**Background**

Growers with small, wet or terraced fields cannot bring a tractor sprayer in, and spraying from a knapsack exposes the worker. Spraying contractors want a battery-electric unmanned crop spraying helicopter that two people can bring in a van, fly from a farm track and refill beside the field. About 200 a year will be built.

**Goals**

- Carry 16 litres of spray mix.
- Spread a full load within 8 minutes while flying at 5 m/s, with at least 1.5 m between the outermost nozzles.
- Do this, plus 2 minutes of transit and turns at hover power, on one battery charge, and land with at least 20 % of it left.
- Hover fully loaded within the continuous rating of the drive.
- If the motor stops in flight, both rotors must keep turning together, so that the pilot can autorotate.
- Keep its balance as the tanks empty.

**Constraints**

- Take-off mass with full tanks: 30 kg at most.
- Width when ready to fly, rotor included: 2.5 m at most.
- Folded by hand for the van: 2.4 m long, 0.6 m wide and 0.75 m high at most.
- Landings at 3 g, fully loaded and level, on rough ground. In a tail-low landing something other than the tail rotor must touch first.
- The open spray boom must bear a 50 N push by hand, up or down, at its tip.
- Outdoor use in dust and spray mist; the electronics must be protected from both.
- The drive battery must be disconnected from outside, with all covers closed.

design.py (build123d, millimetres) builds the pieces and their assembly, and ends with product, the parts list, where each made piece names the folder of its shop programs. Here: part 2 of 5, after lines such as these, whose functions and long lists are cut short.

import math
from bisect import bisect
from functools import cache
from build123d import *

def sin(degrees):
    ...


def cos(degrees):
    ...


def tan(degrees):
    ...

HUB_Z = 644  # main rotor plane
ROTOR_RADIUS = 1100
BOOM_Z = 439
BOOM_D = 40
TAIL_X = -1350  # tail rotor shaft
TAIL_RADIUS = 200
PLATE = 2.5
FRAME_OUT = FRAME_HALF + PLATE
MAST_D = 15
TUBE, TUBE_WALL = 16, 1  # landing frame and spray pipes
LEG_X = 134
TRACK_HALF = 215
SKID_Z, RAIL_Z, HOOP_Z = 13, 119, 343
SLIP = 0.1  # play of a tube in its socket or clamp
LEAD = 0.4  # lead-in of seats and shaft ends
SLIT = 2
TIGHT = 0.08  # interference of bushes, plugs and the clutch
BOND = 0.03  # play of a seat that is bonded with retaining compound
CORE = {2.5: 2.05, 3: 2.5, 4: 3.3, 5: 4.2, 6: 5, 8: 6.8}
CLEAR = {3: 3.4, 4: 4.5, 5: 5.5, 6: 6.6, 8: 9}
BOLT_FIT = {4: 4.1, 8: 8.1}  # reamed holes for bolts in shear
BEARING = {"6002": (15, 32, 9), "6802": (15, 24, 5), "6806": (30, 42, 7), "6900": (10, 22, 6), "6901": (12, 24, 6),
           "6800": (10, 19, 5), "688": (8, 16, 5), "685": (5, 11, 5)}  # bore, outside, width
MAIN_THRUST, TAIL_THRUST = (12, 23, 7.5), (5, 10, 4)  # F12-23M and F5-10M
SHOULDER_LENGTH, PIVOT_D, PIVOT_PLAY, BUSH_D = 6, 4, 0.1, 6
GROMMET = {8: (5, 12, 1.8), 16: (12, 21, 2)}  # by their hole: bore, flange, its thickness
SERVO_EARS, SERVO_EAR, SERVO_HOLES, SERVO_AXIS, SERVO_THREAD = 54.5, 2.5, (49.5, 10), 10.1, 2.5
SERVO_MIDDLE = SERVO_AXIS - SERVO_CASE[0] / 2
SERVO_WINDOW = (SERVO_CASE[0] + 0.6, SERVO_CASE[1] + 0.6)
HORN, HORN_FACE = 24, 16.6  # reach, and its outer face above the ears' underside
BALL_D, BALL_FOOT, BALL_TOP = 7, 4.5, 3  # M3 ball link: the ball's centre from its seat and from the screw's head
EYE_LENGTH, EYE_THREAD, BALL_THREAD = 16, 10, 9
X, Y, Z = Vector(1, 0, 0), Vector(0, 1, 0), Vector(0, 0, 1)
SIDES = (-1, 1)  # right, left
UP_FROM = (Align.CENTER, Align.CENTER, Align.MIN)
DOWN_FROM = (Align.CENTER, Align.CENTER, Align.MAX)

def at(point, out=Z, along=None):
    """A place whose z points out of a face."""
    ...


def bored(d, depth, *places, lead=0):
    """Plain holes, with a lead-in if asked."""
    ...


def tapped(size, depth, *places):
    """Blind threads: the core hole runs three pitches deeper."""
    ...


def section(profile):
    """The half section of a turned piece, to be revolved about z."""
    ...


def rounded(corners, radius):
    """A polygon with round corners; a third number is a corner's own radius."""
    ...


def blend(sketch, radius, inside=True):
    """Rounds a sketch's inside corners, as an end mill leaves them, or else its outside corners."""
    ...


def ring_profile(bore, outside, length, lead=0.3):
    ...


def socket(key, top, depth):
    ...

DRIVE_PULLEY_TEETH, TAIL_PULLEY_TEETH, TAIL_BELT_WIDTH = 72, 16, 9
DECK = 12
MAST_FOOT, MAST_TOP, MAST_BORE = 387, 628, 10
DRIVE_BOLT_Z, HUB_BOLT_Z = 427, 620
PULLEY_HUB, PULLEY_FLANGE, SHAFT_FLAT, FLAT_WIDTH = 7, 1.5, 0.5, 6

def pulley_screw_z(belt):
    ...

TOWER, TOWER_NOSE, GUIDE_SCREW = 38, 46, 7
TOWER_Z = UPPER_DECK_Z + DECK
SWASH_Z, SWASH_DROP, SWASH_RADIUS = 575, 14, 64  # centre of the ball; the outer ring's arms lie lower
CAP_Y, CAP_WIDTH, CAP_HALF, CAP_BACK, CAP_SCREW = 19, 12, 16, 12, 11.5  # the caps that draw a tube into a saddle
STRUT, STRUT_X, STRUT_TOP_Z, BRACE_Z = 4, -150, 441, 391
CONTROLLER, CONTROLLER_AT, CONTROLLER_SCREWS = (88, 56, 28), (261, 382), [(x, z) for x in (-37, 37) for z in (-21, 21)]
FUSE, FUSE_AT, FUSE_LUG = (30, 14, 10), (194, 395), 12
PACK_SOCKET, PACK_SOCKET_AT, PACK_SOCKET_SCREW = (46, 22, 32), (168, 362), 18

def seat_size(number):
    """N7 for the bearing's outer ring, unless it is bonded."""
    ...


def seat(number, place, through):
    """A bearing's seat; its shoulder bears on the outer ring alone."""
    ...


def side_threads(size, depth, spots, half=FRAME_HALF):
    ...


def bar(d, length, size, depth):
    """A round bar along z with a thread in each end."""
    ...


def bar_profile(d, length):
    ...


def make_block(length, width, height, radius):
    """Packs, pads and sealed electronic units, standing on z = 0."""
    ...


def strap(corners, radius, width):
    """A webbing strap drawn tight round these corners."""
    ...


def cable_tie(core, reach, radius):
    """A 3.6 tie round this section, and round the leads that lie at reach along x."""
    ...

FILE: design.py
# Keyed plugs: width, thickness, length in the socket, length outside it
PACK_PLUG, POWER_PLUG, LEAD_PLUG, SENSOR_PLUG = (34, 16, 14, 34), (10, 5, 6, 10), (8, 2.7, 6, 9), (7, 4, 4, 5)


def plug_outline(width, thick):
    """One corner is cut off, so that it goes in one way only."""
    with BuildSketch() as outline:
        Rectangle(width, thick)
        chamfer(outline.vertices().sort_by_distance((width, thick, 0))[0], thick / 3)
    return outline.sketch


def plug_socket(size, *places):
    for place in places:
        extrude(place * plug_outline(*size[:2]), amount=-size[2], mode=Mode.SUBTRACT)


def make_plug(width, thick, inside, outside):
    with BuildPart() as plug:
        extrude(plug_outline(width + TIGHT / 2, thick + TIGHT / 2), amount=-inside)
        Box(width + 0.6, thick + 0.6, outside, align=UP_FROM)
    return plug.part


def make_pack_socket():
    """It is screwed to the left side plate from behind, and its plug stands out of the canopy."""
    with BuildPart() as body:
        add(make_block(*PACK_SOCKET, 2))
        plug_socket(PACK_PLUG, Pos(0, 0, PACK_SOCKET[2]))
        bored(3, 7, *[at((s * PACK_SOCKET_SCREW, 0, 0), -Z) for s in SIDES])
    return body.part


def make_fuse_holder():
    """It lies on z = 0, with its lug toward +y."""
    with BuildPart() as holder:
        add(make_block(*FUSE, 1.5))
        with BuildSketch():
            SlotCenterPoint((0, FUSE_LUG / 2), (0, FUSE_LUG), 8)
        extrude(amount=2)
        bored(CLEAR[3], 2, (0, FUSE_LUG, 2))
    return holder.part


def make_speed_controller():
    length, width, height = CONTROLLER
    with BuildPart() as controller:
        with BuildSketch():
            RectangleRounded(length, width, 4)
        extrude(amount=height)
        with Locations((0, 0, height)), GridLocations(0, 6, 1, 8):
            Box(length, 3.5, 8, align=DOWN_FROM, mode=Mode.SUBTRACT)  # cooling fins
        bored(3, 7, *[at(spot, -Z) for spot in CONTROLLER_SCREWS])
    return controller.part


# ---------------------------------------------------------------- Swashplate and rotor head
PITCH_RADIUS, SET_PITCH = 34, 5  # the pitch links' circle, and the blades' pitch at mid travel
SWASH_BALL, SWASH_SEAT = (25, 14), (30, 10)  # GE17C: diameter and width of its ball, and of its ring
SWASH_BUSH = (17, 12)  # the PTFE-lined bush in the ball, which slides on the mast
SWASH_ARM, GUIDE_BOSS, GUIDE_PIN, GUIDE_SUNK, GUIDE = 8, 38, 6, 14, 3
SWASH_BEARING_Z = -9  # the bearing's top, from the ball's centre
SWASH_FOOT = SWASH_BEARING_Z - BEARING["6806"][2]
SWASH_BORE, SWASH_JOURNAL = SWASH_SEAT[0] + BOND, BEARING["6806"][0] - BOND
SHAFT_RING, BORE_RING = (29, 1.6, 2.3), (31, 1.3, 1.75)  # snap rings SW 30 and SB 30: the groove's diameter and width, and the ring's breadth
SWASH_BODY, SWASH_TOP, SWASH_END, SWASH_THROAT = 18, 8, SWASH_FOOT - 3.5, 12.6
INNER_ARM = PITCH_RADIUS - BALL_FOOT
SWASH_INNER_PROFILE = [(SWASH_THROAT, SWASH_END), (SWASH_JOURNAL / 2, SWASH_END, LEAD), (SWASH_JOURNAL / 2, SWASH_FOOT - SHAFT_RING[1]),
                       (SHAFT_RING[0] / 2, SWASH_FOOT - SHAFT_RING[1]), (SHAFT_RING[0] / 2, SWASH_FOOT), (SWASH_JOURNAL / 2, SWASH_FOOT),
                       (SWASH_JOURNAL / 2, SWASH_BEARING_Z), (16.8, SWASH_BEARING_Z), (16.8, SWASH_BEARING_Z + 1), (SWASH_BODY, SWASH_BEARING_Z + 1),
                       (SWASH_BODY, -SWASH_ARM / 2), (INNER_ARM + 1, -SWASH_ARM / 2), (INNER_ARM + 1, SWASH_ARM / 2), (SWASH_BODY, SWASH_ARM / 2),
                       (SWASH_BODY, SWASH_TOP), (SWASH_BORE / 2, SWASH_TOP, LEAD), (SWASH_BORE / 2, SWASH_SEAT[1] / 2 + BORE_RING[1]),
                       (BORE_RING[0] / 2, SWASH_SEAT[1] / 2 + BORE_RING[1]), (BORE_RING[0] / 2, SWASH_SEAT[1] / 2), (SWASH_BORE / 2, SWASH_SEAT[1] / 2),
                       (SWASH_BORE / 2, -SWASH_SEAT[1] / 2), (SWASH_THROAT, -SWASH_SEAT[1] / 2)]
SWASH_OUTER, RETAINER, RETAINER_LOBE = 25, 2, 4.2
RETAINER_SCREWS = [(24.5 * cos(a), 24.5 * sin(a)) for a in (60, 180, 300)]


def make_swash_ball():
    with BuildPart() as ball:
        Sphere(SWASH_BALL[0] / 2)
        Cylinder(SWASH_BALL[0], SWASH_BALL[1], mode=Mode.INTERSECT)
        Hole(SWASH_BUSH[0] / 2)
    return ball.part


def make_swash_ball_ring():
    with BuildPart() as ring:
        Cylinder(SWASH_SEAT[0] / 2, SWASH_SEAT[1])
        chamfer(ring.edges().filter_by(GeomType.CIRCLE), 0.3)
        Sphere(SWASH_BALL[0] / 2 + 0.03, mode=Mode.SUBTRACT)
    return ring.part


def make_swash_inner_ring():
    with BuildPart() as ring:
        revolve(section(SWASH_INNER_PROFILE), Axis.Z)
        with BuildSketch() as plan:
            Circle(SWASH_BODY + 1)
            with PolarLocations(0, 2, 0, 180):
                Rectangle(2 * INNER_ARM, SWASH_ARM)
            blend(plan, 4.5)
        extrude(amount=20, both=True, mode=Mode.INTERSECT)
        tapped(3, BALL_THREAD, *[at(way * INNER_ARM, way) for way in (X, Y, -X, -Y)])
    return ring.part


def make_swash_outer_ring():
    """Two long arms aft, and a boss in front for the guide pin; the ball's centre is the origin."""
    arm, height = SWASH_RADIUS - BALL_FOOT, 2 * (SWASH_DROP + SWASH_BEARING_Z)
    with BuildPart() as ring:
        with BuildSketch(Plane.XY.offset(SWASH_BEARING_Z)) as plan:
            Circle(SWASH_OUTER)
            Rectangle(GUIDE_BOSS, 2 * GUIDE_PIN, align=(Align.MIN, Align.CENTER))
            with PolarLocations(0, 2, 120, 240):
                add(rounded([(0, -9), (arm, -SWASH_ARM / 2), (arm, SWASH_ARM / 2), (0, 9)], 0))
            with Locations(*RETAINER_SCREWS):
                Circle(RETAINER_LOBE)
            blend(plan, 6)
        extrude(amount=-height)
        seat("6806", (0, 0, SWASH_BEARING_Z), height)
        tapped(3, BALL_THREAD, *[at((arm * cos(a), arm * sin(a), -SWASH_DROP), (cos(a), sin(a), 0)) for a in (120, 240)])
        bored(3, height, *[(x, y, SWASH_BEARING_Z) for x, y in RETAINER_SCREWS])
        bored(GUIDE_PIN, GUIDE_SUNK, at((GUIDE_BOSS, 0, -SWASH_DROP), X))
    return ring.part


def make_swash_retainer():
    """Screwed down over the bearing's outer ring."""
    with BuildPart() as retainer:
        with BuildSketch() as plan:
            Circle(SWASH_OUTER)
            with Locations(*RETAINER_SCREWS):
                Circle(RETAINER_LOBE)
            blend(plan, 6)
            Circle(19.5, mode=Mode.SUBTRACT)
            with Locations(*RETAINER_SCREWS):
                Circle(CLEAR[3] / 2, mode=Mode.SUBTRACT)
        extrude(amount=RETAINER)
    return retainer.part


GUIDE_PIN_LENGTH, GUIDE_PIN_D = SWASH_RADIUS - BALL_FOOT - GUIDE_BOSS, GUIDE_PIN + 0.03
GUIDE_PIN_PROFILE = [(0, 1 - GUIDE_SUNK), (GUIDE_PIN_D / 2, 1 - GUIDE_SUNK, LEAD), (GUIDE_PIN_D / 2, GUIDE_PIN_LENGTH, 0.3), (0, GUIDE_PIN_LENGTH)]


def make_guide_pin():
    """Pressed into the outer ring's boss at its full diameter."""
    with BuildPart() as pin:
        revolve(section(GUIDE_PIN_PROFILE), Axis.Z)
        tapped(3, BALL_THREAD, (0, 0, GUIDE_PIN_LENGTH))
    return pin.part


GUIDE_FOOT_Z = TOWER_Z + TOWER - DECK / 2
SHOE_D, SHOE_FLANGE, SHOE_HALF, SHOE_GROOVE = 9, 13, 2.9, GUIDE / 2 + 0.1
GUIDE_SLOT, GUIDE_KEYHOLE = 18, 28  # above and below the pin
SHOE_PROFILE = [(GUIDE_PIN / 2 + 0.12, 0.4), (GUIDE_PIN / 2 + 0.6, SHOE_HALF), (SHOE_FLANGE / 2, SHOE_HALF, 0.3), (SHOE_FLANGE / 2, SHOE_GROOVE), (SHOE_D / 2, SHOE_GROOVE)]
SHOE_PROFILE = [(r, -z, *rest) for r, z, *rest in SHOE_PROFILE] + SHOE_PROFILE[::-1]


def make_swash_guide():
    """Its screws lie on y = 0, and y is up; the shoe goes in by the keyhole."""
    middle = SWASH_Z - SWASH_DROP - GUIDE_FOOT_Z
    top = middle + GUIDE_SLOT + 10
    with BuildPart() as guide:
        with BuildSketch():
            add(rounded([(-10.5, -6), (10.5, -6), (10.5, 2), (12, 10), (12, 22), (10, 32), (10, top, 9), (-10, top, 9), (-10, 32), (-12, 22), (-12, 10), (-10.5, 2)], 3))
            SlotCenterPoint((0, middle + (GUIDE_SLOT - GUIDE_KEYHOLE) / 2), (0, middle + GUIDE_SLOT), SHOE_D + 0.2, mode=Mode.SUBTRACT)
            with Locations((0, middle - GUIDE_KEYHOLE)):
                Circle(SHOE_FLANGE / 2 + 0.3, mode=Mode.SUBTRACT)
            with Locations(*[(s * GUIDE_SCREW, 0) for s in SIDES]):
                Circle(CLEAR[3] / 2, mode=Mode.SUBTRACT)
        extrude(amount=GUIDE)
    return guide.part


def make_guide_shoe():
    """Runs in the guide's slot; the pin slides and rocks in its waisted bore."""
    with BuildPart() as shoe:
        revolve(section(SHOE_PROFILE), Axis.Z)
    return shoe.part


HUB_BARREL, HUB_HALF, HUB_NECK, HUB_FOOT = 15, 30, (17, 11), 598 - HUB_Z
SPINDLE_D, SPINDLE_THREAD, DAMPER, SHIM = 12, 17, (20, 10), 1
HUB_BORE, FLAP = 16, 3  # the spindle rocks in the dampers by so many degrees, and would meet the bore at 5.7
FOLLOWER_PIVOT, FOLLOWER_Z, FOLLOWER_WIDTH, KNUCKLE_WIDTH = -12, 606, 5.8, 9.8
FOLLOWER_END, FOLLOWER_ROUND = 4.5, 4
BUTTON, BUTTON_SINK = 5, (8.2, 2.5)
BUTTON_PROFILE = [(CLEAR[4] / 2, 0), (9, 0), (14, 2.5), (14, BUTTON), (BUTTON_SINK[0] / 2, BUTTON), (BUTTON_SINK[0] / 2, BUTTON - BUTTON_SINK[1]),
                  (CLEAR[4] / 2, BUTTON - BUTTON_SINK[1])]


def make_rotor_hub():
    """The spindle lies along x through the origin."""
    with BuildPart() as hub:
        with BuildSketch(Plane.YZ):
            Circle(HUB_BARREL - 1)
        extrude(amount=HUB_HALF, both=True)
        with BuildSketch(Plane.YZ) as neck:
            Circle(HUB_BARREL)
            Rectangle(2 * HUB_NECK[1], -HUB_FOOT, align=(Align.CENTER, Align.MAX))
            blend(neck, 7.5)
            corner, top = HUB_BARREL * cos(45), HUB_BARREL * tan(22.5)
            Polygon((-corner, corner), (corner, corner), (top, HUB_BARREL), (-top, HUB_BARREL), align=None)  # the button's seat
        extrude(amount=HUB_NECK[0], both=True)
        bored(HUB_BORE, 2 * HUB_HALF, at((HUB_HALF, 0, 0), X))
        bored(*DAMPER, *[at(X * s * HUB_HALF, X * s) for s in SIDES], lead=LEAD)
        bored(MAST_D, MAST_TOP - HUB_Z - HUB_FOOT, at((0, 0, HUB_FOOT), -Z), lead=LEAD)
        bored(BOLT_FIT[4], 2 * HUB_NECK[1], at((0, HUB_NECK[1], HUB_BOLT_Z - HUB_Z), Y))
        tapped(3, 8, *[at((s * FOLLOWER_PIVOT, s * HUB_NECK[1], FOLLOWER_Z - HUB_Z), Y * s) for s in SIDES])
        bored(4, HUB_BARREL, (0, 0, HUB_BARREL))
    return hub.part


def make_head_button():
    with BuildPart() as button:
        revolve(section(BUTTON_PROFILE), Axis.Z)
    return button.part


# Along the blade, from the mast
GRIP_ROOT = HUB_HALF + SHIM
GRIP_WEB = 56  # the shoulder that the thrust bearing pulls on
OUTER_BEARING = GRIP_WEB + MAIN_THRUST[2] + SHIM
SPINDLE_HALF = OUTER_BEARING + BEARING["6901"][2]
BLADE_BOLT, GRIP_TIP, GRIP_FORK = 105, 14, 80
GRIP_D, GRIP_FLAT, GRIP_PAD, GRIP_JAW = 38, 17.25, 13.5, 24  # the jaw is as wide as the bore, so that both cheeks are flat
ARM_SCREWS, ARM_PAD, ARM_WIDTH, GRIP_THROAT, GRIP_NECK = (42, 51), 5, 9, 17, 15.5
ARM_SEAT_END, GRIP_FLAT_FROM = ARM_SCREWS[1] + 9, BLADE_BOLT - 10
GRIP_PROFILE = [(seat_size("6901") / 2, GRIP_ROOT, LEAD), (GRIP_NECK, GRIP_ROOT, 0.6), (GRIP_NECK, GRIP_WEB + 8), (GRIP_D / 2, GRIP_FORK - 6), (GRIP_D / 2, BLADE_BOLT + GRIP_TIP),
                (seat_size("6901") / 2, BLADE_BOLT + GRIP_TIP), (seat_size("6901") / 2, GRIP_WEB), (GRIP_THROAT / 2, GRIP_WEB),
                (GRIP_THROAT / 2, GRIP_ROOT + BEARING["6901"][2]), (seat_size("6901") / 2, GRIP_ROOT + BEARING["6901"][2])]


def make_spindle():
    return bar(SPINDLE_D, 2 * SPINDLE_HALF, 8, SPINDLE_THREAD)


def fork_outline(bolt, tip, start):
    """What a grip keeps, seen along its blade bolt."""
    with BuildSketch(Plane.YZ) as outline:
        with Locations((0, bolt)):
            Circle(tip)
        add(rounded([(-20, 0), (20, 0), (20, start), (tip, start + 12, 6), (tip, bolt), (-tip, bolt), (-tip, start + 12, 6), (-20, start)], 0))
    return outline.sketch


def make_main_grip():
    """Along z; the blade bolt lies along x, and the groove that keys the pitch arm looks to +y."""
    with BuildPart() as grip:
        revolve(section(GRIP_PROFILE), Axis.Z)
        extrude(fork_outline(BLADE_BOLT, GRIP_TIP, GRIP_FORK - 6), amount=GRIP_D, both=True, mode=Mode.INTERSECT)
        with BuildSketch(Plane.XZ):
            with Locations((0, GRIP_FORK)):
                RectangleRounded(GRIP_JAW + SLIP, 60, 4.5, align=(Align.CENTER, Align.MIN))
        extrude(amount=GRIP_D, both=True, mode=Mode.SUBTRACT)
        with Locations(*[(s * (GRIP_FLAT + 1), 0, GRIP_FLAT_FROM) for s in SIDES]):
            Box(2, GRIP_D, 30, align=UP_FROM, mode=Mode.SUBTRACT)
        with BuildSketch(Plane.XZ.offset(-GRIP_PAD)):
            with Locations((0, ARM_SEAT_END)):
                RectangleRounded(ARM_WIDTH + SLIP, 40, 4, align=(Align.CENTER, Align.MAX))
        extrude(amount=-3, mode=Mode.SUBTRACT)
        bored(BOLT_FIT[8], GRIP_D, at((GRIP_D / 2, 0, BLADE_BOLT), X))
        bored(3, GRIP_PAD, *[at((0, GRIP_PAD, z), Y) for z in ARM_SCREWS])
    return grip.part


def make_pitch_arm():
    """In the grip's coordinates; its ball's bore is parallel to the spindle."""
    back, end = GRIP_PAD + ARM_PAD, ARM_SCREWS[1] + 4.5
    with BuildPart() as arm:
        with BuildSketch(Plane.YZ):
            add(rounded([(GRIP_PAD, end), (GRIP_PAD, GRIP_ROOT + 3), (PITCH_RADIUS - 8, 15, 10), (PITCH_RADIUS - 4, BALL_FOOT), (PITCH_RADIUS + 4, BALL_FOOT),
                         (PITCH_RADIUS + 4, 14, 3), (back, ARM_SCREWS[0] - 3.5, 4.5), (back, end, 2)], 0))
        extrude(amount=ARM_WIDTH / 2, both=True)
        bored(CLEAR[3], ARM_PAD, *[at((0, back, z), Y) for z in ARM_SCREWS])
        tapped(3, 8, at((0, PITCH_RADIUS, BALL_FOOT), -Z))
    return arm.part


def make_follower_arm():
    """In the hub's coordinates, but about the height of its pivots."""
    near, far = HUB_NECK[1] + PIVOT_PLAY, KNUCKLE_WIDTH / 2 + PIVOT_PLAY
    with BuildPart() as arm:
        with BuildSketch():
            add(rounded([(FOLLOWER_PIVOT - 5, near), (HUB_NECK[0] + 3, near, 4.5), (PITCH_RADIUS - 6, far), (PITCH_RADIUS + 5, far), (PITCH_RADIUS + 5, far + 7),
                         (PITCH_RADIUS - 5, far + 7, 4.5), (HUB_NECK[0] + 5, near + FOLLOWER_WIDTH), (FOLLOWER_PIVOT - 5, near + FOLLOWER_WIDTH)], 0))
        extrude(amount=FOLLOWER_END, both=True)
        with BuildSketch(Plane.XZ):
            with Locations(((FOLLOWER_PIVOT + PITCH_RADIUS) / 2, 0)):
                RectangleRounded(PITCH_RADIUS - FOLLOWER_PIVOT + 2 * FOLLOWER_END, 2 * FOLLOWER_END, FOLLOWER_ROUND)
        extrude(amount=-20, mode=Mode.INTERSECT)
        bored(BUSH_D, 20, at((FOLLOWER_PIVOT, 20, 0), Y))
        bored(3, 20, at((PITCH_RADIUS, 20, 0), Y))
    return arm.part


KNUCKLE_LENGTH = FOLLOWER_Z - SWASH_Z - EYE_LENGTH


def make_follower_knuckle():
    """Its pivot lies along z; a ball link is screwed to its end at -y."""
    with BuildPart() as knuckle:
        with BuildSketch():
            Circle(4.5)
            Polygon((-4.5, 0), (-3.5, -KNUCKLE_LENGTH), (3.5, -KNUCKLE_LENGTH), (4.5, 0), align=None)
        extrude(amount=KNUCKLE_WIDTH / 2, both=True)
        Hole((PIVOT_D + PIVOT_PLAY) / 2)
        tapped(3, 9, at((0, -KNUCKLE_LENGTH, 0), -Y))
    return knuckle.part


# The blades are moulded carbon, from a blade maker: weighted in the nose
MAIN_BLADE = dict(bolt=BLADE_BOLT, tip=ROTOR_RADIUS, chord=80, thick=10.5, root=20, root_thick=17, neck=(135, 215), hole=12)
BOLT_CHORD = 0.28  # where the bolt lies along the chord


def aerofoil(chord, thick, count=9):
    """One side of a symmetric NACA section, blunt at its tail."""
    spots = [1 - cos(90 * k / count) for k in range(count + 1)]
    return [(chord * u, 5 * thick * (0.2969 * u ** 0.5 - 0.126 * u - 0.3516 * u ** 2 + 0.2843 * u ** 3 - 0.1036 * u ** 4) + 0.4) for u in spots]


def blade_section(x, side):
    with BuildSketch(Plane.YZ.offset(x)) as cut:
        with BuildLine():
            for s in SIDES:
                Spline(*[(y, s * z) for y, z in side])
            for y, z in (side[0], side[-1]):
                Line((y, -z), (y, z))
        make_face()
    return cut.sketch


def blade(bolt, tip, chord, thick, root, root_thick, neck, hole):
    """Along x from the rotor's axis, the leading edge toward -y."""
    foil = [(y - BOLT_CHORD * chord, z) for y, z in aerofoil(chord, thick)]
    pad = [(y - root, root_thick / 2) for y, _ in aerofoil(2 * root, thick)]
    with BuildPart() as piece:
        with BuildSketch():
            with Locations((bolt, 0)):
                Circle(root)
                Rectangle(neck[0] - bolt, 2 * root, align=(Align.MIN, Align.CENTER))
                Circle(hole / 2, mode=Mode.SUBTRACT)
        extrude(amount=root_thick / 2, both=True)
        loft([blade_section(neck[0], pad), blade_section(neck[1], foil)], ruled=True)
        extrude(blade_section(neck[1], foil), amount=tip - neck[1], dir=X)
    return piece.part


def make_main_blade():
    return blade(**MAIN_BLADE)


def blade_bush_profile(bolt, flange, jaw, root_thick, hole):
    """One goes into each face of a root, which is z = 0. Their flanges fill the grip's jaw, so that the bolt is in double shear."""
    bore, spigot, depth, top = bolt / 2, (hole - BOND) / 2, root_thick / 2 - SLIP, (jaw - root_thick) / 2
    return [(bore, -depth, 0.3), (spigot, -depth, 0.3), (spigot, 0), (flange / 2, 0), (flange / 2, top, 0.3), (bore, top, 0.3)]


ROOT_PLAY = 0.3  # of the bushed root in its jaw, so that the blade lags freely
ROOT_BUSH_PROFILE = blade_bush_profile(BOLT_FIT[8], 26, GRIP_JAW + SLIP - ROOT_PLAY, MAIN_BLADE["root_thick"], MAIN_BLADE["hole"])


def make_root_bush():
    with BuildPart() as bush:
        revolve(section(ROOT_BUSH_PROFILE), Axis.Z)
    return bush.part


# ---------------------------------------------------------------- Tail boom and its fittings
BOOM_FRONT, BOOM_END, BOOM_WALL = -92, TAIL_X + 26, 1  # 14 stands ahead of the front clamp, to be drawn back as the belt stretches
RING, RING_PINCH, RING_EAR = BOOM_D / 2 + 3, 25, 6  # the split rings on the boom
SLEEVE_X, SLEEVE_LENGTH, SLEEVE_D, SERVO_RING = -604, 90, 44, 8
BRACE_X, BRACE_RING, BRACE_D, BRACE_FLAT = -915, 10, 8, 22
GUARD_RING, GUARD_D, GUARD_WALL, GUARD_BEND, GUARD_TURN = 14, 10, 2, 80, 43
TAIL_COLLAR, TAIL_SQUARE, TAIL_HALF, TAIL_PLATE = 18, 10, 15, 6
GUARD_X = BOOM_END + TAIL_COLLAR + GUARD_RING / 2
TAIL_SERVO_Y = 52  # its ears' underside; the servo is behind the sleeve
TAIL_SERVO_X = SLEEVE_X + SERVO_MIDDLE
CRANK_PIVOT, CRANK_ARM, CRANK_Z, CRANK = (32, -34), 66, -29, 5.8  # from the tail shaft
PUSHROD_FRONT = Vector(TAIL_SERVO_X, TAIL_SERVO_Y + HORN_FACE + BALL_FOOT, BOOM_Z - HORN)
PUSHROD_REAR = Vector(TAIL_X + CRANK_PIVOT[0], CRANK_PIVOT[1] + CRANK_ARM, BOOM_Z + CRANK_Z + CRANK / 2 + BALL_FOOT)
PUSHROD_D, ROD_END, ROD_SPIGOT, ROD_PIN = 10, 10, 14, 2  # a tube, whose first bending mode (51 Hz) lies clear of both rotors
PUSHROD_LENGTH = round((PUSHROD_REAR - PUSHROD_FRONT).length - 2 * (EYE_LENGTH + ROD_END) - 1)
SLEEVE_SCREW, SLEEVE_HOLE = 2.5, 2.8  # the screws' tips stand in holes of the boom
SLEEVE_WAY, SLEEVE_SEAM = 12, -30  # its windows look so many degrees below the right; its seam, from the windows
SLEEVE_SCREWS = [(-17, SLEEVE_SEAM), (17, SLEEVE_SEAM), (0, 8)]  # from its middle, and degrees from the windows
BOOM_PIN, BOOM_PIN_HOLE = TAIL_COLLAR / 2, 4.2  # the screw that clocks the tail case, from the boom's end


def tube(d, wall, length):
    with BuildPart() as piece:
        Cylinder(d / 2, length, align=UP_FROM)
        Hole(d / 2 - wall)
    return piece.part


def sleeve_screws(d, middle, turn=0):
    """The seats of the sleeve's screws on a tube along z."""
    return [Rot(0, 0, turn + angle) * at((d / 2, 0, middle + z), X) for z, angle in SLEEVE_SCREWS]


def make_tail_boom():
    """Along z from its rear end; x is up."""
    with BuildPart() as boom:
        add(tube(BOOM_D, BOOM_WALL, BOOM_FRONT - BOOM_END))
        bored(BOOM_PIN_HOLE, 4, at((0, -BOOM_D / 2, BOOM_PIN), -Y))
        bored(SLEEVE_HOLE, 4, *sleeve_screws(BOOM_D, SLEEVE_X - BOOM_END, 90 + SLEEVE_WAY))
    return boom.part


def split_ring(width, lugs, up=1):
    """A clamp on the boom with its bore along x, its lugs, and a pinch screw above or below."""
    with BuildPart() as ring:
        with BuildSketch(Plane.YZ) as outline:
            Circle(RING)
            with Locations((0, up * (RING_PINCH + 4) / 2)):
                Rectangle(2 * RING_EAR, RING_PINCH + 4)
            for lug in lugs:
                add(lug)
            blend(outline, 1.5)
        extrude(amount=width / 2, both=True)
        bored(BOOM_D + SLIP, width, at((width / 2, 0, 0), X), lead=LEAD)
        with Locations((0, 0, up * (RING_PINCH + 4) / 2)):
            Box(width, SLIT, RING_PINCH + 4, mode=Mode.SUBTRACT)
        pinch = at((0, -RING_EAR, up * RING_PINCH), -Y)
        bored(CLEAR[3], RING_EAR, pinch)
        bored(3, 2 * RING_EAR, pinch)
    return ring.part


SERVO_RING_X = (SLEEVE_LENGTH + SERVO_RING) / 2


def make_servo_ring():
    reach = TAIL_SERVO_Y - PLATE
    with BuildPart() as ring:
        add(split_ring(SERVO_RING, [rounded([(0, -9), (reach, -7), (reach, 7), (0, 9)], 0)]))
        tapped(4, 9, at((0, reach, 0), Y))
    return ring.part

def make_servo_plate():
    with BuildPart() as plate:
        with BuildSketch():
            add(rounded([(s * x, t * z) for s, t, way in ((1, 1, 1), (-1, 1, -1), (-1, -1, 1), (1, -1, -1))
                         for x, z in [(SERVO_RING_X + 6, 7), (30, 14)][::way]], 4))
            RectangleRounded(*SERVO_WINDOW, 1.3, mode=Mode.SUBTRACT)
            with GridLocations(*SERVO_HOLES, 2, 2):
                Circle(SERVO_THREAD / 2, mode=Mode.SUBTRACT)
            with GridLocations(2 * SERVO_RING_X, 0, 2, 1):
                Circle(CLEAR[4] / 2, mode=Mode.SUBTRACT)
        extrude(amount=PLATE)
    return plate.part


SLEEVE_PROFILE = ring_profile(BOOM_D + 0.2, SLEEVE_D, SLEEVE_LENGTH)
SLEEVE_WINDOW, SLEEVE_WINDOW_PITCH = (16, 18), 60
SEAM_D, SEAM_DEPTH = 1.5, 0.4  # the seam is a groove in one tube
SEAM_AT = Vector(cos(SLEEVE_SEAM), sin(SLEEVE_SEAM)) * ((SLEEVE_D + SEAM_D) / 2 - SEAM_DEPTH)


def make_boom_sleeve():
    """Along z; its windows look to +x."""
    with BuildPart() as sleeve:
        revolve(section(SLEEVE_PROFILE), Axis.Z)
        with BuildSketch(Plane.YZ):
            with Locations((0, SLEEVE_LENGTH / 2)), GridLocations(0, SLEEVE_WINDOW_PITCH, 1, 2):
                RectangleRounded(*SLEEVE_WINDOW, 3.5)
        extrude(amount=SLEEVE_D, mode=Mode.SUBTRACT)
        bored(SEAM_D, SLEEVE_LENGTH, SEAM_AT + Z * SLEEVE_LENGTH)
        bored(SLEEVE_SCREW, 4, *sleeve_screws(SLEEVE_D, SLEEVE_LENGTH / 2))
    return sleeve.part


BRACE_Y = FRAME_OUT + STRUT
AERIAL_Z, AERIAL = 27, (54, 11)
ROD_GUIDE = PUSHROD_FRONT + (PUSHROD_REAR - PUSHROD_FRONT) * ((BRACE_X - PUSHROD_FRONT.X) / (PUSHROD_REAR.X - PUSHROD_FRONT.X)) - Z * BOOM_Z
ROD_GUIDE = Vector(0, round(2 * ROD_GUIDE.Y) / 2, round(ROD_GUIDE.Z) + 0.5)  # the horn lifts the rod by 1 at both ends of its travel
ROD_GUIDE_BORE, ROD_BUSH_BORE, TIE_EYE, TIE_EYE_Z = 15, 13, 5.5, -64


def make_brace_ring():
    """Takes both braces, the satellite aerial and the pushrod's guide; the eye below it is for tying the folded spray pipes."""
    y, z = ROD_GUIDE.Y, ROD_GUIDE.Z
    with BuildSketch() as guide:
        with Locations((y, z)):
            Circle(ROD_GUIDE_BORE / 2 + 2.5)
        Polygon((10, -17), (y, z - 3), (y, z + 3), (10, -11), align=None)
    lugs = [rounded([(-BRACE_Y, -4.5), (BRACE_Y, -4.5), (BRACE_Y, 4.5), (-BRACE_Y, 4.5)], 0), rounded([(-9, 0), (9, 0), (9, AERIAL_Z), (-9, AERIAL_Z)], 0),
            rounded([(SLIT / 2 + 1, -20), (SLIT / 2 + 1, TIE_EYE_Z - 9), (RING_EAR, TIE_EYE_Z - 9), (RING_EAR, -20)], 0), guide.sketch]
    with BuildPart() as ring:
        add(split_ring(BRACE_RING, lugs, up=-1))
        side_threads(4, 10, [(0, 0)], BRACE_Y)
        bored(5, AERIAL_Z, (0, 0, AERIAL_Z))
        bored(ROD_GUIDE_BORE, BRACE_RING, at((BRACE_RING / 2, y, z), X), lead=LEAD)
        bored(TIE_EYE, RING_EAR, at((0, RING_EAR, TIE_EYE_Z), Y))
    return ring.part


BOOM_TIES, BOOM_LEADS = (-285, -480, -770), 55  # the leads lie so many degrees left of the top


def make_boom_tie():
    return cable_tie(Circle(BOOM_D / 2), BOOM_D / 2 + 0.6, 3)


def make_satellite_aerial():
    with BuildPart() as aerial:
        Cylinder(AERIAL[0] / 2, AERIAL[1], align=UP_FROM)
        fillet(aerial.edges().sort_by(Axis.Z)[-1], 6)
        Cylinder(5 / 2, 6, align=DOWN_FROM)
    return aerial.part


BRACE_SPAN = round(math.hypot(STRUT_X - BRACE_X, BOOM_Z - BRACE_Z), 1)
BRACE_END, BRACE_DRAIN = 7, 40
BRACE_HOLES = [(0, CLEAR[4]), (BRACE_DRAIN, 2), (BRACE_SPAN - BRACE_DRAIN, 2), (BRACE_SPAN, CLEAR[4])]


def make_boom_brace():
    """Along x from one eye; its pressed ends lie flat about z = 0."""
    length, wide = BRACE_SPAN + 2 * BRACE_END, math.pi * (BRACE_D - 1) / 2 + 1
    neck = BRACE_FLAT + 1.2 * BRACE_D
    with BuildPart() as brace:
        with Locations(at((neck - BRACE_END, 0, 0), X)):
            add(tube(BRACE_D, TUBE_WALL, length - 2 * neck))
        for end in (Plane.YZ.offset(-BRACE_END), Plane((length - BRACE_END, 0, 0), Y, -X)):
            with BuildSketch(end):
                SlotOverall(wide, 2)
            extrude(amount=BRACE_FLAT)
            with BuildSketch(end.offset(BRACE_FLAT)):
                SlotOverall(wide, 2)
            with BuildSketch(end.offset(neck)):
                Circle(BRACE_D / 2)
            loft()
        for x, d in BRACE_HOLES:
            bored(d, BRACE_D, (x, 0, BRACE_D / 2))
    return brace.part


GUARD_SOCKET, GUARD_TOP, GUARD_BOLT = -54, -28, -42  # from the boom's axis
GUARD_STRAIGHT, GUARD_LEG = 30, 180


def make_guard_ring():
    with BuildPart() as ring:
        add(split_ring(GUARD_RING, [rounded([(-7, 0), (-7, GUARD_SOCKET), (7, GUARD_SOCKET), (7, 0)], 0)]))
        bored(GUARD_D + SLIP, GUARD_TOP - GUARD_SOCKET, at((0, 0, GUARD_SOCKET), -Z))
        bored(CLEAR[3], 14, at((0, 7, GUARD_BOLT), Y))
    return ring.part


def bent_tube(path, d, wall):
    with BuildPart() as piece:
        with BuildSketch(Plane(origin=path @ 0, z_dir=path % 0)):
            Circle(d / 2)
            Circle(d / 2 - wall, mode=Mode.SUBTRACT)
        sweep(path=path)
    return piece.part


def make_tail_guard():
    with BuildLine(Plane.XZ) as path:
        Line((0, 0), (0, -GUARD_STRAIGHT))
        JernArc((0, -GUARD_STRAIGHT), (0, -1), GUARD_BEND, -GUARD_TURN)
        PolarLine((-GUARD_BEND * (1 - cos(GUARD_TURN)), -GUARD_STRAIGHT - GUARD_BEND * sin(GUARD_TURN)), GUARD_LEG, 270 - GUARD_TURN)
    with BuildPart() as guard:
        add(bent_tube(path.wire(), GUARD_D, GUARD_WALL))
        bored(CLEAR[3], GUARD_D, at((0, GUARD_D / 2, GUARD_BOLT - GUARD_TOP), Y))
    return guard.part


def make_tail_pushrod():
    with BuildPart() as rod:
        add(tube(PUSHROD_D, TUBE_WALL, PUSHROD_LENGTH))
        bored(ROD_PIN, PUSHROD_D, *[at((PUSHROD_D / 2, 0, z), X) for z in (ROD_SPIGOT / 2, PUSHROD_LENGTH - ROD_SPIGOT / 2)])
    return rod.part


ROD_SPIGOT_D = PUSHROD_D - 2 * TUBE_WALL - SLIP
ROD_END_PROFILE = [(0, -ROD_SPIGOT), (ROD_SPIGOT_D / 2, -ROD_SPIGOT, LEAD), (ROD_SPIGOT_D / 2, 0), (PUSHROD_D / 2, 0), (PUSHROD_D / 2, 2), (3, ROD_END), (0, ROD_END)]


def make_pushrod_end():
    """Bonded and pinned in the tube, whose end is z = 0."""
    with BuildPart() as end:
        revolve(section(ROD_END_PROFILE), Axis.Z)
        tapped(3, EYE_THREAD, (0, 0, ROD_END))
        bored(ROD_PIN, PUSHROD_D, at((PUSHROD_D / 2, 0, -ROD_SPIGOT / 2), X))
    return end.part


# ---------------------------------------------------------------- Tail case and tail rotor
TAIL_SCREWS = [(BOOM_END - TAIL_X - TAIL_SQUARE / 2, s * 19) for s in SIDES]  # x and z from the tail shaft
TAIL_SPACER_X = -21
TAIL_PLANE, TAIL_SHAFT_D, TAIL_SHAFT_END = 70, 8, 79  # along the shaft, to the right of the boom's axis
TAIL_SLIT, TAIL_SLIT_LENGTH, TAIL_PINCH = 3, 11, 27
CROSS_SLIT = (1.5, 6)  # frees the collar's mouth from the rest: its width, and its floor above the axis


def make_tail_block():
    """The blue collar on the boom's end, which is the origin; a lug under it carries the bell crank."""
    lug, tall = CRANK_Z + CRANK / 2 + PIVOT_PLAY, RING + 1
    with BuildPart() as block:
        with BuildSketch(Plane.YZ) as collar:
            Circle(tall)
            Polygon((tall * cos(30), -tall / 2), (tall, -tall * tan(15)), (tall, tall * tan(15)), (tall * cos(30), tall / 2), align=None)  # a screw's seat
            Rectangle(2 * (RING_EAR + 1), TAIL_PINCH + 4, align=(Align.CENTER, Align.MIN))
            add(rounded([(CRANK_PIVOT[1] - 5, lug), (-10, lug), (-10, lug + 9), (CRANK_PIVOT[1] - 5, lug + 9)], 0))
            blend(collar, 2.6)
        extrude(amount=TAIL_COLLAR)
        with BuildSketch(Plane.YZ):
            Rectangle(2 * TAIL_HALF, 2 * RING)
            RectangleRounded(14, 31, 4.5, mode=Mode.SUBTRACT)
        extrude(amount=-TAIL_SQUARE)
        bored(BOOM_D + SLIP, TAIL_COLLAR, at((TAIL_COLLAR, 0, 0), X), lead=LEAD)
        with Locations((TAIL_COLLAR, 0, 0)):
            Box(TAIL_SLIT_LENGTH, TAIL_SLIT, BOOM_D, align=(Align.MAX, Align.CENTER, Align.MIN), mode=Mode.SUBTRACT)
        with Locations((TAIL_COLLAR - TAIL_SLIT_LENGTH, 0, CROSS_SLIT[1])):
            Box(CROSS_SLIT[0], 2 * tall, BOOM_D, align=(Align.MIN, Align.CENTER, Align.MIN), mode=Mode.SUBTRACT)
        pinch = at((TAIL_COLLAR - 4.5, -RING_EAR - 1, TAIL_PINCH), -Y)
        bored(CLEAR[3], RING_EAR + 1, pinch)
        bored(3, 2 * RING_EAR + 2, pinch)
        side_threads(3, TAIL_THREAD, [(-TAIL_SQUARE / 2, z) for _, z in TAIL_SCREWS], TAIL_HALF)
        bored(4, 6, at((BOOM_PIN, tall, 0), Y))
        bored(3, 9, at((TAIL_X + CRANK_PIVOT[0] - BOOM_END, CRANK_PIVOT[1], lug), -Z))
    return block.part


def make_tail_plate():
    """Its inner face lies on z = 0, with the bearing's seat."""
    front = BOOM_END - TAIL_X - 0.5
    with BuildPart() as plate:
        with BuildSketch():
            add(rounded([(front, -RING), (front, RING), (15, RING), (2, 12, 10), (TAIL_SPACER_X - 4.5, 5), (TAIL_SPACER_X - 4.5, -5), (2, -12, 10), (15, -RING)], 3))
        extrude(amount=-TAIL_PLATE)
        seat("688", (0, 0, 0), TAIL_PLATE)
        bored(CLEAR[3], TAIL_PLATE, *TAIL_SCREWS, (TAIL_SPACER_X, 0))
    return plate.part


TAIL_SPACER_D, TAIL_THREAD = 7, 8


def make_tail_spacer():
    return bar(TAIL_SPACER_D, 2 * TAIL_HALF, 3, TAIL_THREAD)


TAIL_SHAFT_LENGTH = TAIL_SHAFT_END + TAIL_HALF + TAIL_PLATE
TAIL_SHAFT_FLATS = (pulley_screw_z(TAIL_BELT_WIDTH), TAIL_PLANE)


def make_tail_shaft():
    """Along z from its left end; the flats for the two set screws look to +x."""
    with BuildPart() as shaft:
        revolve(section(bar_profile(TAIL_SHAFT_D, TAIL_SHAFT_LENGTH)), Axis.Z)
        with Locations(*[(TAIL_SHAFT_D / 2, 0, z + TAIL_HALF + TAIL_PLATE) for z in TAIL_SHAFT_FLATS]):
            Box(2 * SHAFT_FLAT, TAIL_SHAFT_D, FLAT_WIDTH, mode=Mode.SUBTRACT)
    return shaft.part


# Along the tail blade, from the shaft
TAIL_HUB_D, TAIL_GRIP_ROOT, TAIL_GRIP_WEB, TAIL_SHIM = 16, 9, 17, 0.5
TAIL_OUTER_BEARING = TAIL_GRIP_WEB + TAIL_THRUST[2] + TAIL_SHIM
TAIL_JOURNAL = TAIL_OUTER_BEARING + BEARING["685"][2]
TAIL_BOLT, TAIL_GRIP_TIP, TAIL_FORK, TAIL_GRIP_D, TAIL_GRIP_FLAT = 41, 6.5, 31, 17, 7.8
TAIL_THROAT, TAIL_FLAT_FROM, TAIL_JAW = 7.8, TAIL_BOLT - 5, 11
TAIL_EAR, TAIL_LEVER, TAIL_SET_PITCH, TAIL_LINK = 6, 14, 5, 26
TAIL_BLADE = dict(bolt=TAIL_BOLT, tip=TAIL_RADIUS, chord=42, thick=5, root=9, root_thick=6, neck=(52, 72), hole=6)  # 40 N before it stalls
TAIL_BUSH_PROFILE = blade_bush_profile(BOLT_FIT[4], 12, TAIL_JAW, TAIL_BLADE["root_thick"], TAIL_BLADE["hole"])
TAIL_HUB_END = [(TAIL_HUB_D / 2, TAIL_GRIP_ROOT - 1, 0.6), (3.4, TAIL_GRIP_ROOT - 1), (3.4, TAIL_GRIP_ROOT), (2.5, TAIL_GRIP_ROOT), (2.5, TAIL_JOURNAL, 0.2), (0, TAIL_JOURNAL)]
TAIL_HUB_PROFILE = [(r, -z, *rest) for r, z, *rest in TAIL_HUB_END[::-1]] + TAIL_HUB_END
TAIL_GRIP_PROFILE = [(seat_size("685") / 2, TAIL_GRIP_ROOT, 0.3), (TAIL_LEVER + 4, TAIL_GRIP_ROOT), (TAIL_LEVER + 4, TAIL_GRIP_ROOT + TAIL_EAR),
                     (TAIL_GRIP_D / 2, TAIL_GRIP_ROOT + TAIL_EAR), (TAIL_GRIP_D / 2, TAIL_BOLT + TAIL_GRIP_TIP), (seat_size("685") / 2, TAIL_BOLT + TAIL_GRIP_TIP),
                     (seat_size("685") / 2, TAIL_GRIP_WEB), (TAIL_THROAT / 2, TAIL_GRIP_WEB), (TAIL_THROAT / 2, TAIL_GRIP_ROOT + BEARING["685"][2]),
                     (seat_size("685") / 2, TAIL_GRIP_ROOT + BEARING["685"][2])]


def make_tail_hub():
    """Its journals lie along z and the shaft along x."""
    with BuildPart() as hub:
        revolve(section(TAIL_HUB_PROFILE), Axis.Z)
        tapped(3, TAIL_THREAD, *[at(Z * s * TAIL_JOURNAL, Z * s) for s in SIDES])
        bored(TAIL_SHAFT_D, TAIL_HUB_D, at((TAIL_HUB_D / 2, 0, 0), X))
        bored(4, TAIL_HUB_D / 2, at((0, TAIL_HUB_D / 2, 0), Y))
    return hub.part


def make_tail_grip():
    """Along z; the blade bolt lies along x, and the pitch ear looks to +y."""
    with BuildPart() as grip:
        revolve(section(TAIL_GRIP_PROFILE), Axis.Z)
        with BuildSketch() as plan:
            Circle(TAIL_GRIP_D / 2 + 0.5)
            SlotCenterPoint((0, TAIL_LEVER / 2), (0, TAIL_LEVER), 7)
            blend(plan, 3.5)
        extrude(amount=60, mode=Mode.INTERSECT)
        extrude(fork_outline(TAIL_BOLT, TAIL_GRIP_TIP, TAIL_FORK - 10), amount=TAIL_GRIP_D, both=True, mode=Mode.INTERSECT)
        with BuildSketch(Plane.XZ):
            with Locations((0, TAIL_FORK)):
                RectangleRounded(TAIL_JAW + SLIP, 30, 2.6, align=(Align.CENTER, Align.MIN))
        extrude(amount=TAIL_GRIP_D, both=True, mode=Mode.SUBTRACT)
        with Locations(*[(s * (TAIL_GRIP_FLAT + 1), 0, TAIL_FLAT_FROM) for s in SIDES]):
            Box(2, TAIL_GRIP_D, 15, align=UP_FROM, mode=Mode.SUBTRACT)
        bored(BOLT_FIT[4], TAIL_GRIP_D, at((TAIL_GRIP_D / 2, 0, TAIL_BOLT), X))
        bored(3, TAIL_EAR, (0, TAIL_LEVER, TAIL_GRIP_ROOT + TAIL_EAR))
    return grip.part


def make_tail_blade():
    return blade(**TAIL_BLADE)


def make_tail_blade_bush():
    with BuildPart() as bush:
        revolve(section(TAIL_BUSH_PROFILE), Axis.Z)
    return bush.part


SLIDER_Z = -CRANK_PIVOT[1]  # the middle of the slider's bearing, along the shaft
YOKE_PIN = TAIL_PLANE - TAIL_LEVER * sin(TAIL_SET_PITCH) - TAIL_LINK - SLIDER_Z
YOKE_OFFSET, YOKE_FOOT, YOKE_TOP = TAIL_LEVER * cos(TAIL_SET_PITCH), BEARING["6800"][2] / 2, 12.5
YOKE_BORE = BEARING["6800"][0] - 0.05
SLIDER_BORE, SLIDER_ENDS = TAIL_SHAFT_D + 0.08, (-7.5, 22.5)  # it is as long as the crank's ball is far from the shaft, so that it doesn't cock
SLIDER_PROFILE = [(SLIDER_BORE / 2, SLIDER_ENDS[0]), (6.4, SLIDER_ENDS[0]), (6.4, -YOKE_FOOT), (5, -YOKE_FOOT), (5, YOKE_TOP), (4.9, YOKE_TOP + 1),
                  (4.9, SLIDER_ENDS[1], 0.3), (SLIDER_BORE / 2, SLIDER_ENDS[1])]


def make_pitch_slider():
    with BuildPart() as slider:
        revolve(section(SLIDER_PROFILE), Axis.Z)
    return slider.part


def make_pitch_yoke():
    """Pressed on the slider; x is the blades' axis."""
    with BuildPart() as yoke:
        with BuildSketch(Plane.XY.offset(YOKE_TOP)) as plan:
            Circle(7.5)
            with PolarLocations(0, 2):
                add(rounded([(0, -3), (TAIL_GRIP_ROOT + TAIL_EAR, 4, 3), (TAIL_GRIP_ROOT + TAIL_EAR, YOKE_OFFSET + 3.5), (TAIL_GRIP_ROOT, YOKE_OFFSET + 3.5),
                             (TAIL_GRIP_ROOT, 7), (0, 3)], 0))
            blend(plan, 1.5)
        extrude(amount=-7.5)
        with Locations((0, 0, YOKE_FOOT)):
            Cylinder(6.4, YOKE_TOP - YOKE_FOOT - 7.5, align=UP_FROM)
        bored(YOKE_BORE, YOKE_TOP - YOKE_FOOT, at((0, 0, YOKE_FOOT), -Z), lead=0.3)
        bored(3, TAIL_EAR, *[at((s * TAIL_GRIP_ROOT, s * YOKE_OFFSET, YOKE_PIN), -X * s) for s in SIDES])
    return yoke.part


STUD_BALL, STUD_NECK, STUD_OFFSET = 6, 7, 0.5  # the ball stud under the slider's ring
SLIDER_RING, SLIDER_SCREW = 6.5, 13


def make_slider_ring():
    """Stands still round the slider's bearing, which two screws with wide washers hold in it; its foot, toward -y, takes a ball stud."""
    foot, screws = -CRANK_Z - STUD_NECK, [(s * SLIDER_SCREW, 0) for s in SIDES]
    with BuildPart() as ring:
        with BuildSketch(Plane.XY.offset(-YOKE_FOOT)) as plan:
            Circle(12)
            Rectangle(8, foot, align=(Align.CENTER, Align.MAX))
            with Locations(*screws):
                Circle(3.7)
            blend(plan, 3.5)
        extrude(amount=SLIDER_RING)
        seat("6800", at((0, 0, -YOKE_FOOT), -Z), SLIDER_RING)
        bored(3, SLIDER_RING, *[at((x, y, -YOKE_FOOT), -Z) for x, y in screws])
        tapped(3, 7, at((0, -foot, STUD_OFFSET), -Y))
    return ring.part


def make_ball_stud():
    with BuildPart() as stud:
        Cylinder(3 / 2, 5, align=DOWN_FROM)
        with BuildSketch():
            RegularPolygon(2.5, 6, major_radius=False)
        extrude(amount=2)
        Cylinder(1.6, STUD_NECK, align=UP_FROM)
        with Locations((0, 0, STUD_NECK)):
            Sphere(STUD_BALL / 2)
    return stud.part


def make_tail_link():
    with BuildPart() as link:
        with BuildSketch():
            SlotCenterPoint((TAIL_LINK / 2, 0), (0, 0), 8)
        extrude(amount=CRANK)
        bored(PIVOT_D + PIVOT_PLAY, CRANK, (0, 0, CRANK), (TAIL_LINK, 0, CRANK))
    return link.part


def make_bell_crank():
    """Its pivot is the origin; the short arm's bore takes the slider's ball."""
    stud = (-CRANK_PIVOT[0], -STUD_OFFSET)
    with BuildPart() as crank:
        with BuildSketch() as plan:
            Circle(4.8)
            with Locations(stud):
                Circle(5.5)
            with Locations((0, CRANK_ARM)):
                Circle(3.5)
            Polygon((0, -3.5), (3.5, 0), (3.5, CRANK_ARM), (-3.5, CRANK_ARM), (-3.5, 9), (-9, 3.5), (stud[0], 3.5), (stud[0], -3.5), align=None)
            blend(plan, 3.5)
        extrude(amount=CRANK / 2, both=True)
        Hole(BUSH_D / 2)
        with Locations(stud):
            Hole((STUD_BALL + SLIP) / 2)
        with Locations((0, CRANK_ARM)):
            Hole(3 / 2)
    return crank.part


# ---------------------------------------------------------------- Landing frame
HOOP_BEND = 50
SOCKET_D, SOCKET_NOSE, SOCKET_FLOOR, SOCKET_END, SOCKET_BOLT = 20, -10, 16, 33, 25  # from the axis of the tube that runs through it
SKID_REAR, SKID_BEND_X, SKID_BEND, SKID_TURN, SKID_TIP = -187, 172, 100, 29, 46
SKID_STOP, SKID_STOPS = (2 * SKID_Z, 26), (-164, 158)
BEARER_X, PAD_D, PAD_LENGTH = (-32, 56), 24, 140
SOCKET_PROFILE = [(CORE[4] / 2, SOCKET_NOSE), (SOCKET_D / 2, SOCKET_NOSE, 0.6), (SOCKET_D / 2, SOCKET_END, 0.6), ((TUBE + SLIP) / 2, SOCKET_END, LEAD),
                  ((TUBE + SLIP) / 2, SOCKET_FLOOR), (CORE[4] / 2, SOCKET_FLOOR)]


def across(size, point, way):
    """A clearance hole through both walls of a landing tube."""
    bored(CLEAR[size], TUBE + 4, at(Vector(point) + way * (TUBE / 2 + 2), way))


def make_tube_tee():
    """Takes a tube's end along z, with a cross bolt along y. Another tube runs through it along x, pinned by a screw from its nose."""
    with BuildPart() as piece:
        revolve(section(SOCKET_PROFILE), Axis.Z)
        bored(TUBE + SLIP, SOCKET_D, at((SOCKET_D / 2, 0, 0), X))
        bored(4, SOCKET_FLOOR, (0, 0, SOCKET_FLOOR))
        bored(CLEAR[4], -SOCKET_NOSE, (0, 0, 0))
        across(3, (0, 0, SOCKET_BOLT), Y)
    return piece.part


LEG_FOOT = SKID_Z + SOCKET_FLOOR
HOOP_HOLES = [hole for s in SIDES for hole in ((3, (0, s * TRACK_HALF, SKID_Z + SOCKET_BOLT), Y * s), (4, (0, s * TRACK_HALF, RAIL_Z), X))]


def make_hoop():
    """Two legs and the cross member in one length of tube."""
    with BuildLine(Plane.YZ) as path:
        FilletPolyline((-TRACK_HALF, LEG_FOOT), (-TRACK_HALF, HOOP_Z), (TRACK_HALF, HOOP_Z), (TRACK_HALF, LEG_FOOT), radius=HOOP_BEND)
    with BuildPart() as hoop:
        add(bent_tube(path.wire(), TUBE, TUBE_WALL))
        for hole in HOOP_HOLES:
            across(*hole)
    return hoop.part


def make_skid():
    with BuildLine(Plane.XZ) as path:
        Line((SKID_REAR, 0), (SKID_BEND_X, 0))
        JernArc((SKID_BEND_X, 0), (1, 0), SKID_BEND, SKID_TURN)
        PolarLine((SKID_BEND_X + SKID_BEND * sin(SKID_TURN), SKID_BEND * (1 - cos(SKID_TURN))), SKID_TIP, SKID_TURN)
    with BuildPart() as skid:
        add(bent_tube(path.wire(), TUBE, TUBE_WALL))
        for s in SIDES:
            across(4, (s * LEG_X, 0, 0), Z)
    return skid.part


def make_skid_stop():
    with BuildPart() as stop:
        Cylinder(SKID_STOP[0] / 2, SKID_STOP[1])
        fillet(stop.edges().filter_by(GeomType.CIRCLE), 3)
        Hole(0.97 * TUBE / 2)
    return stop.part


def make_tube_plug():
    with BuildPart() as plug:
        Cylinder(TUBE / 2, 3, align=UP_FROM)
        fillet(plug.edges().sort_by(Axis.Z)[-1], 2)
        Cylinder((TUBE + TIGHT) / 2 - TUBE_WALL, 9, align=DOWN_FROM)
        bored(TUBE - 5, 9, at((0, 0, -9), -Z))
    return plug.part


def straight_tube(half, holes):
    """A 16 tube along x with its cross holes as (thread, x, direction)."""
    with BuildPart() as piece:
        with Locations(at((-half, 0, 0), X)):
            add(tube(TUBE, TUBE_WALL, 2 * half))
        for size, x, way in holes:
            across(size, (x, 0, 0), way)
    return piece.part


def make_side_rail():
    return straight_tube(LEG_X - SOCKET_FLOOR, [(3, s * (LEG_X - SOCKET_BOLT), Y) for s in SIDES] + [(4, x, Y) for x in BEARER_X])


def make_tank_bearer():
    return straight_tube(TRACK_HALF - SOCKET_FLOOR, [(3, s * (TRACK_HALF - SOCKET_BOLT), Z) for s in SIDES])


# ---------------------------------------------------------------- Spray system
TANK_X, TANK_Y, TANK_Z = 9, 115, RAIL_Z + PAD_D / 2
TANK_HALF = 86
TANK_WALL, TANK_DRAFT, TANK_CORNER, TANK_EDGE = 2, 1, 16, 12
TANK_SIDE = [(60, 0), (133, 36), (170, 105), (170, 180)]  # half its side, from the middle of its floor
TANK_TOP = TANK_SIDE[-1][1]
TANK_PANEL, TANK_PANEL_Z, TANK_PANEL_DEPTH = (226, 52), 129, 2
NECK_X, NECK_D, NECK_HEIGHT, FILLER = -70, 50, 16, 42
NECK_PITCH, NECK_THREAD, NECK_THREAD_Z = 5, 1.5, 5.5  # the thread's lead, height and start
SENSOR_X, OUTLET_X, PORT, STRAP_Y = 55, 5, 16, 52
SPIGOT, BEAD, GROMMET_LIP = GROMMET[PORT][0] + 0.7, GROMMET[PORT][0] + 2.5, GROMMET[PORT][2]  # a spigot squeezes its grommet by 17 %
BEAD_Z, GROMMET_GRIP = TANK_WALL + GROMMET_LIP, 0.3


def tank_outline(inset):
    corners = [*TANK_SIDE, *[(-x, z) for x, z in TANK_SIDE[::-1]]]
    return Face(rounded(corners, TANK_CORNER).face().outer_wire().offset_2d(-inset)) if inset else rounded(corners, TANK_CORNER).face()


def neck_thread(halves, play=0):
    """These half turns of the filler's thread, which starts and ends on the mould's parting."""
    root, crest = NECK_D / 2 - 0.5, NECK_D / 2 + NECK_THREAD + play
    with BuildPart() as ridge:
        with BuildLine() as path:
            Helix(NECK_PITCH, NECK_PITCH / 2, NECK_D / 2)
        with BuildSketch(Plane.XZ) as tooth:
            Polygon((root, -1.9 - play), (crest, -0.6 - play / 2), (crest, 0.6 + play / 2), (root, 1.9 + play), align=None)
        sweep(tooth.sketch, path.line, is_frenet=True)
    return [Pos(0, 0, NECK_THREAD_Z + k * NECK_PITCH / 2) * Rot(0, 0, 180 * k) * ridge.part for k in halves]


@cache
def tank_body(inset):
    """The shut tank as a solid, set in from its skin by inset."""
    half = TANK_HALF - inset
    with BuildPart() as body:
        extrude(Plane.XZ * tank_outline(inset), amount=half, dir=-Y, taper=TANK_DRAFT)
        fillet(body.faces().sort_by(Axis.Y)[0].edges(), TANK_EDGE - inset)
        with BuildSketch(Plane.XZ.offset(half - TANK_PANEL_DEPTH)):
            with Locations((0, TANK_PANEL_Z)):
                RectangleRounded(TANK_PANEL[0] + inset - 6, TANK_PANEL[1] + inset - 6, 6)
        extrude(amount=TANK_PANEL_DEPTH + 1, taper=-50, mode=Mode.SUBTRACT)
        mirror(about=Plane.XZ)
        neck, foot = NECK_D / 2 - inset, -inset - 0.6
        with BuildSketch(Plane((NECK_X, 0, TANK_TOP), X, -Y)):
            add(rounded([(0, -10), (neck + 8, -10), (neck + 8, foot), (neck, foot, 3 + inset), (neck, NECK_HEIGHT - inset), (0, NECK_HEIGHT - inset)], 0))
        revolve(axis=Axis((NECK_X, 0, 0), Z))
        if not inset:
            add([Pos(NECK_X, 0, TANK_TOP) * half_turn for half_turn in neck_thread(range(3))])
    return body.part


def make_tank():
    with BuildPart() as tank:
        add(tank_body(0))
        add(tank_body(TANK_WALL), mode=Mode.SUBTRACT)
        bored(FILLER, 5, (NECK_X, 0, TANK_TOP + NECK_HEIGHT))
        bored(PORT, 5, (SENSOR_X, 0, TANK_TOP), at((OUTLET_X, 0, 0), -Z))
    return tank.part


CAP_D, CAP_PLAY = 64, 0.3
CAP_PROFILE = [(3, NECK_HEIGHT), (NECK_D / 2 + CAP_PLAY, NECK_HEIGHT), (NECK_D / 2 + CAP_PLAY, 3), (CAP_D / 2, 3), (CAP_D / 2, NECK_HEIGHT + 3, 1.5), (3, NECK_HEIGHT + 3)]


def make_tank_cap():
    with BuildPart() as cap:
        revolve(section(CAP_PROFILE), Axis.Z)
        for half_turn in neck_thread(range(-2, 4), CAP_PLAY):
            add(half_turn, mode=Mode.SUBTRACT)
        with PolarLocations(CAP_D / 2 + 0.7, 24):
            Cylinder(1.5, 2 * NECK_HEIGHT, align=UP_FROM, mode=Mode.SUBTRACT)
    return cap.part


def make_tank_grommet():
    """A top-hat grommet, its brim on the tank's outer face, z = 0; its tapered lip is pushed through the hole, and the spigot then spreads it."""
    bore, flange, lip = GROMMET[PORT]
    waist = (PORT + GROMMET_GRIP) / 2
    with BuildPart() as grommet:
        revolve(section([(bore / 2, lip), (flange / 2, lip, 0.8), (flange / 2, 0), (waist, 0), (waist, -TANK_WALL), (PORT / 2 + 1, -TANK_WALL),
                         (PORT / 2 - 0.5, -BEAD_Z), (bore / 2, -BEAD_Z)]), Axis.Z)
    return grommet.part


def make_tank_vent():
    with BuildPart() as vent:
        revolve(section([(1.5, -3), (3 + TIGHT / 2, -3), (3 + TIGHT / 2, 0), (13, 0), (13, 29, 2), (0, 29), (0, 22), (1.5, 22)]), Axis.Z)
        bored(3, 26, at((0, 13, 20), Y))
    return vent.part


def make_level_sensor():
    """Its probe reaches down to 18 above the tank's floor."""
    with BuildPart() as sensor:
        revolve(section([(0, -160), (3, -160), (3, -BEAD_Z - 3), (BEAD / 2, -BEAD_Z - 3, 2), (BEAD / 2, -BEAD_Z), (SPIGOT / 2, -BEAD_Z), (SPIGOT / 2, GROMMET_LIP),
                         (10, GROMMET_LIP), (10, 4.5), (4, 4.5), (4, 11), (13, 11, 1), (13, 47, 3), (0, 47)]), Axis.Z)
    return sensor.part


def barb(place, d, length=14):
    """A hose tail without its bore, which runs on into the body and is cut afterwards."""
    with Locations(place):
        Cylinder(d / 2, length, align=UP_FROM)
        with Locations((0, 0, length - 6)):
            Cone(d / 2 + 0.6, d / 2, 6, align=UP_FROM)


OUTLET_DROP, OUTLET_FOOT = 17, 30  # its hose passes above the tank's strap
DRAIN_PLUG, FILTER_CAP = (10, 1, 18, 5), (22, 1.5, 25, 10)  # thread, pitch, head, key
PLUG_LENGTH = 6


def make_tank_outlet():
    """A tee in a grommet in the tank's floor, held by its bead; its tail points to +x, and its foot takes the drain plug."""
    with BuildPart() as outlet:
        revolve(section([(0, -OUTLET_FOOT), (9, -OUTLET_FOOT, 1), (9, -GROMMET_LIP), (SPIGOT / 2, -GROMMET_LIP), (SPIGOT / 2, BEAD_Z),
                         (BEAD / 2, BEAD_Z), (SPIGOT / 2 - 0.5, BEAD_Z + 2), (0, BEAD_Z + 2)]), Axis.Z)
        barb(at((8, 0, -OUTLET_DROP), X), 8)
        bored(7, OUTLET_FOOT + BEAD_Z + 2, (0, 0, BEAD_Z + 2))
        bored(6, 22, at((22, 0, -OUTLET_DROP), X))
        bored(DRAIN_PLUG[0], PLUG_LENGTH + 1.5, at((0, 0, -OUTLET_FOOT), -Z))
    return outlet.part


def make_screw_plug(size, pitch, head, key):
    """Its seal is moulded into its head."""
    with BuildPart() as screw:
        revolve(section([(0, -PLUG_LENGTH), (size / 2, -PLUG_LENGTH, pitch / 2), (size / 2, 0), (head / 2, 0), (head / 2, PLUG_LENGTH, 1), (0, PLUG_LENGTH)]), Axis.Z)
        socket(key, PLUG_LENGTH, PLUG_LENGTH - 1)
    return screw.part


def make_tank_strap():
    """Round the tank lengthwise, and under both bearers, from whose pads it runs straight to the tank's lower corners."""
    side, top, pad = TANK_SIDE[-1][0] - 0.7, TANK_TOP - 0.7, PAD_D / 2
    front = [(51.02, -PAD_D, pad), (133.23, 37.88), (side, 105.17), (side, top)]
    rear = [(-side, top), (-side, 105.17), (-133.09, 37.62), (-44.78, -PAD_D, pad)]
    return strap(front + rear, TANK_CORNER - 0.7, 20)


BRACKET, BRACKET_WIDTH, BRACKET_BEND, BRACKET_X = 2.5, 52, 2.5, 172
BRACKET_TOP, BRACKET_FOOT = HOOP_Z - CAP_BACK, RAIL_Z + CAP_BACK
BRACKET_ENDS = (LEG_X - CAP_HALF - 3, BEARER_X[1] - 10)
CAP_HOLES = [(-CAP_SCREW, 8), (0, CLEAR[3]), (CAP_SCREW, 8)]  # it is screwed to the hoop's caps between the heads of the cap's own screws
PUMP_X, PUMP_Z, PUMP_FEET = 199, 169, [(y, z) for y in (-17, 17) for z in (185, 247)]
FILTER_X, VALVE_X, UNIT_SCREW = 86, 136, 19
BRACKET_HOLES = {"top": [(LEG_X + x, s * CAP_Y, d) for x, d in CAP_HOLES for s in SIDES],
                 "foot": [(BEARER_X[1], 0, CLEAR[3]), (FILTER_X, 0, FILTER_CAP[2] + 2)] + [(x, s * UNIT_SCREW, CLEAR[3]) for x in (FILTER_X, VALVE_X) for s in SIDES]}
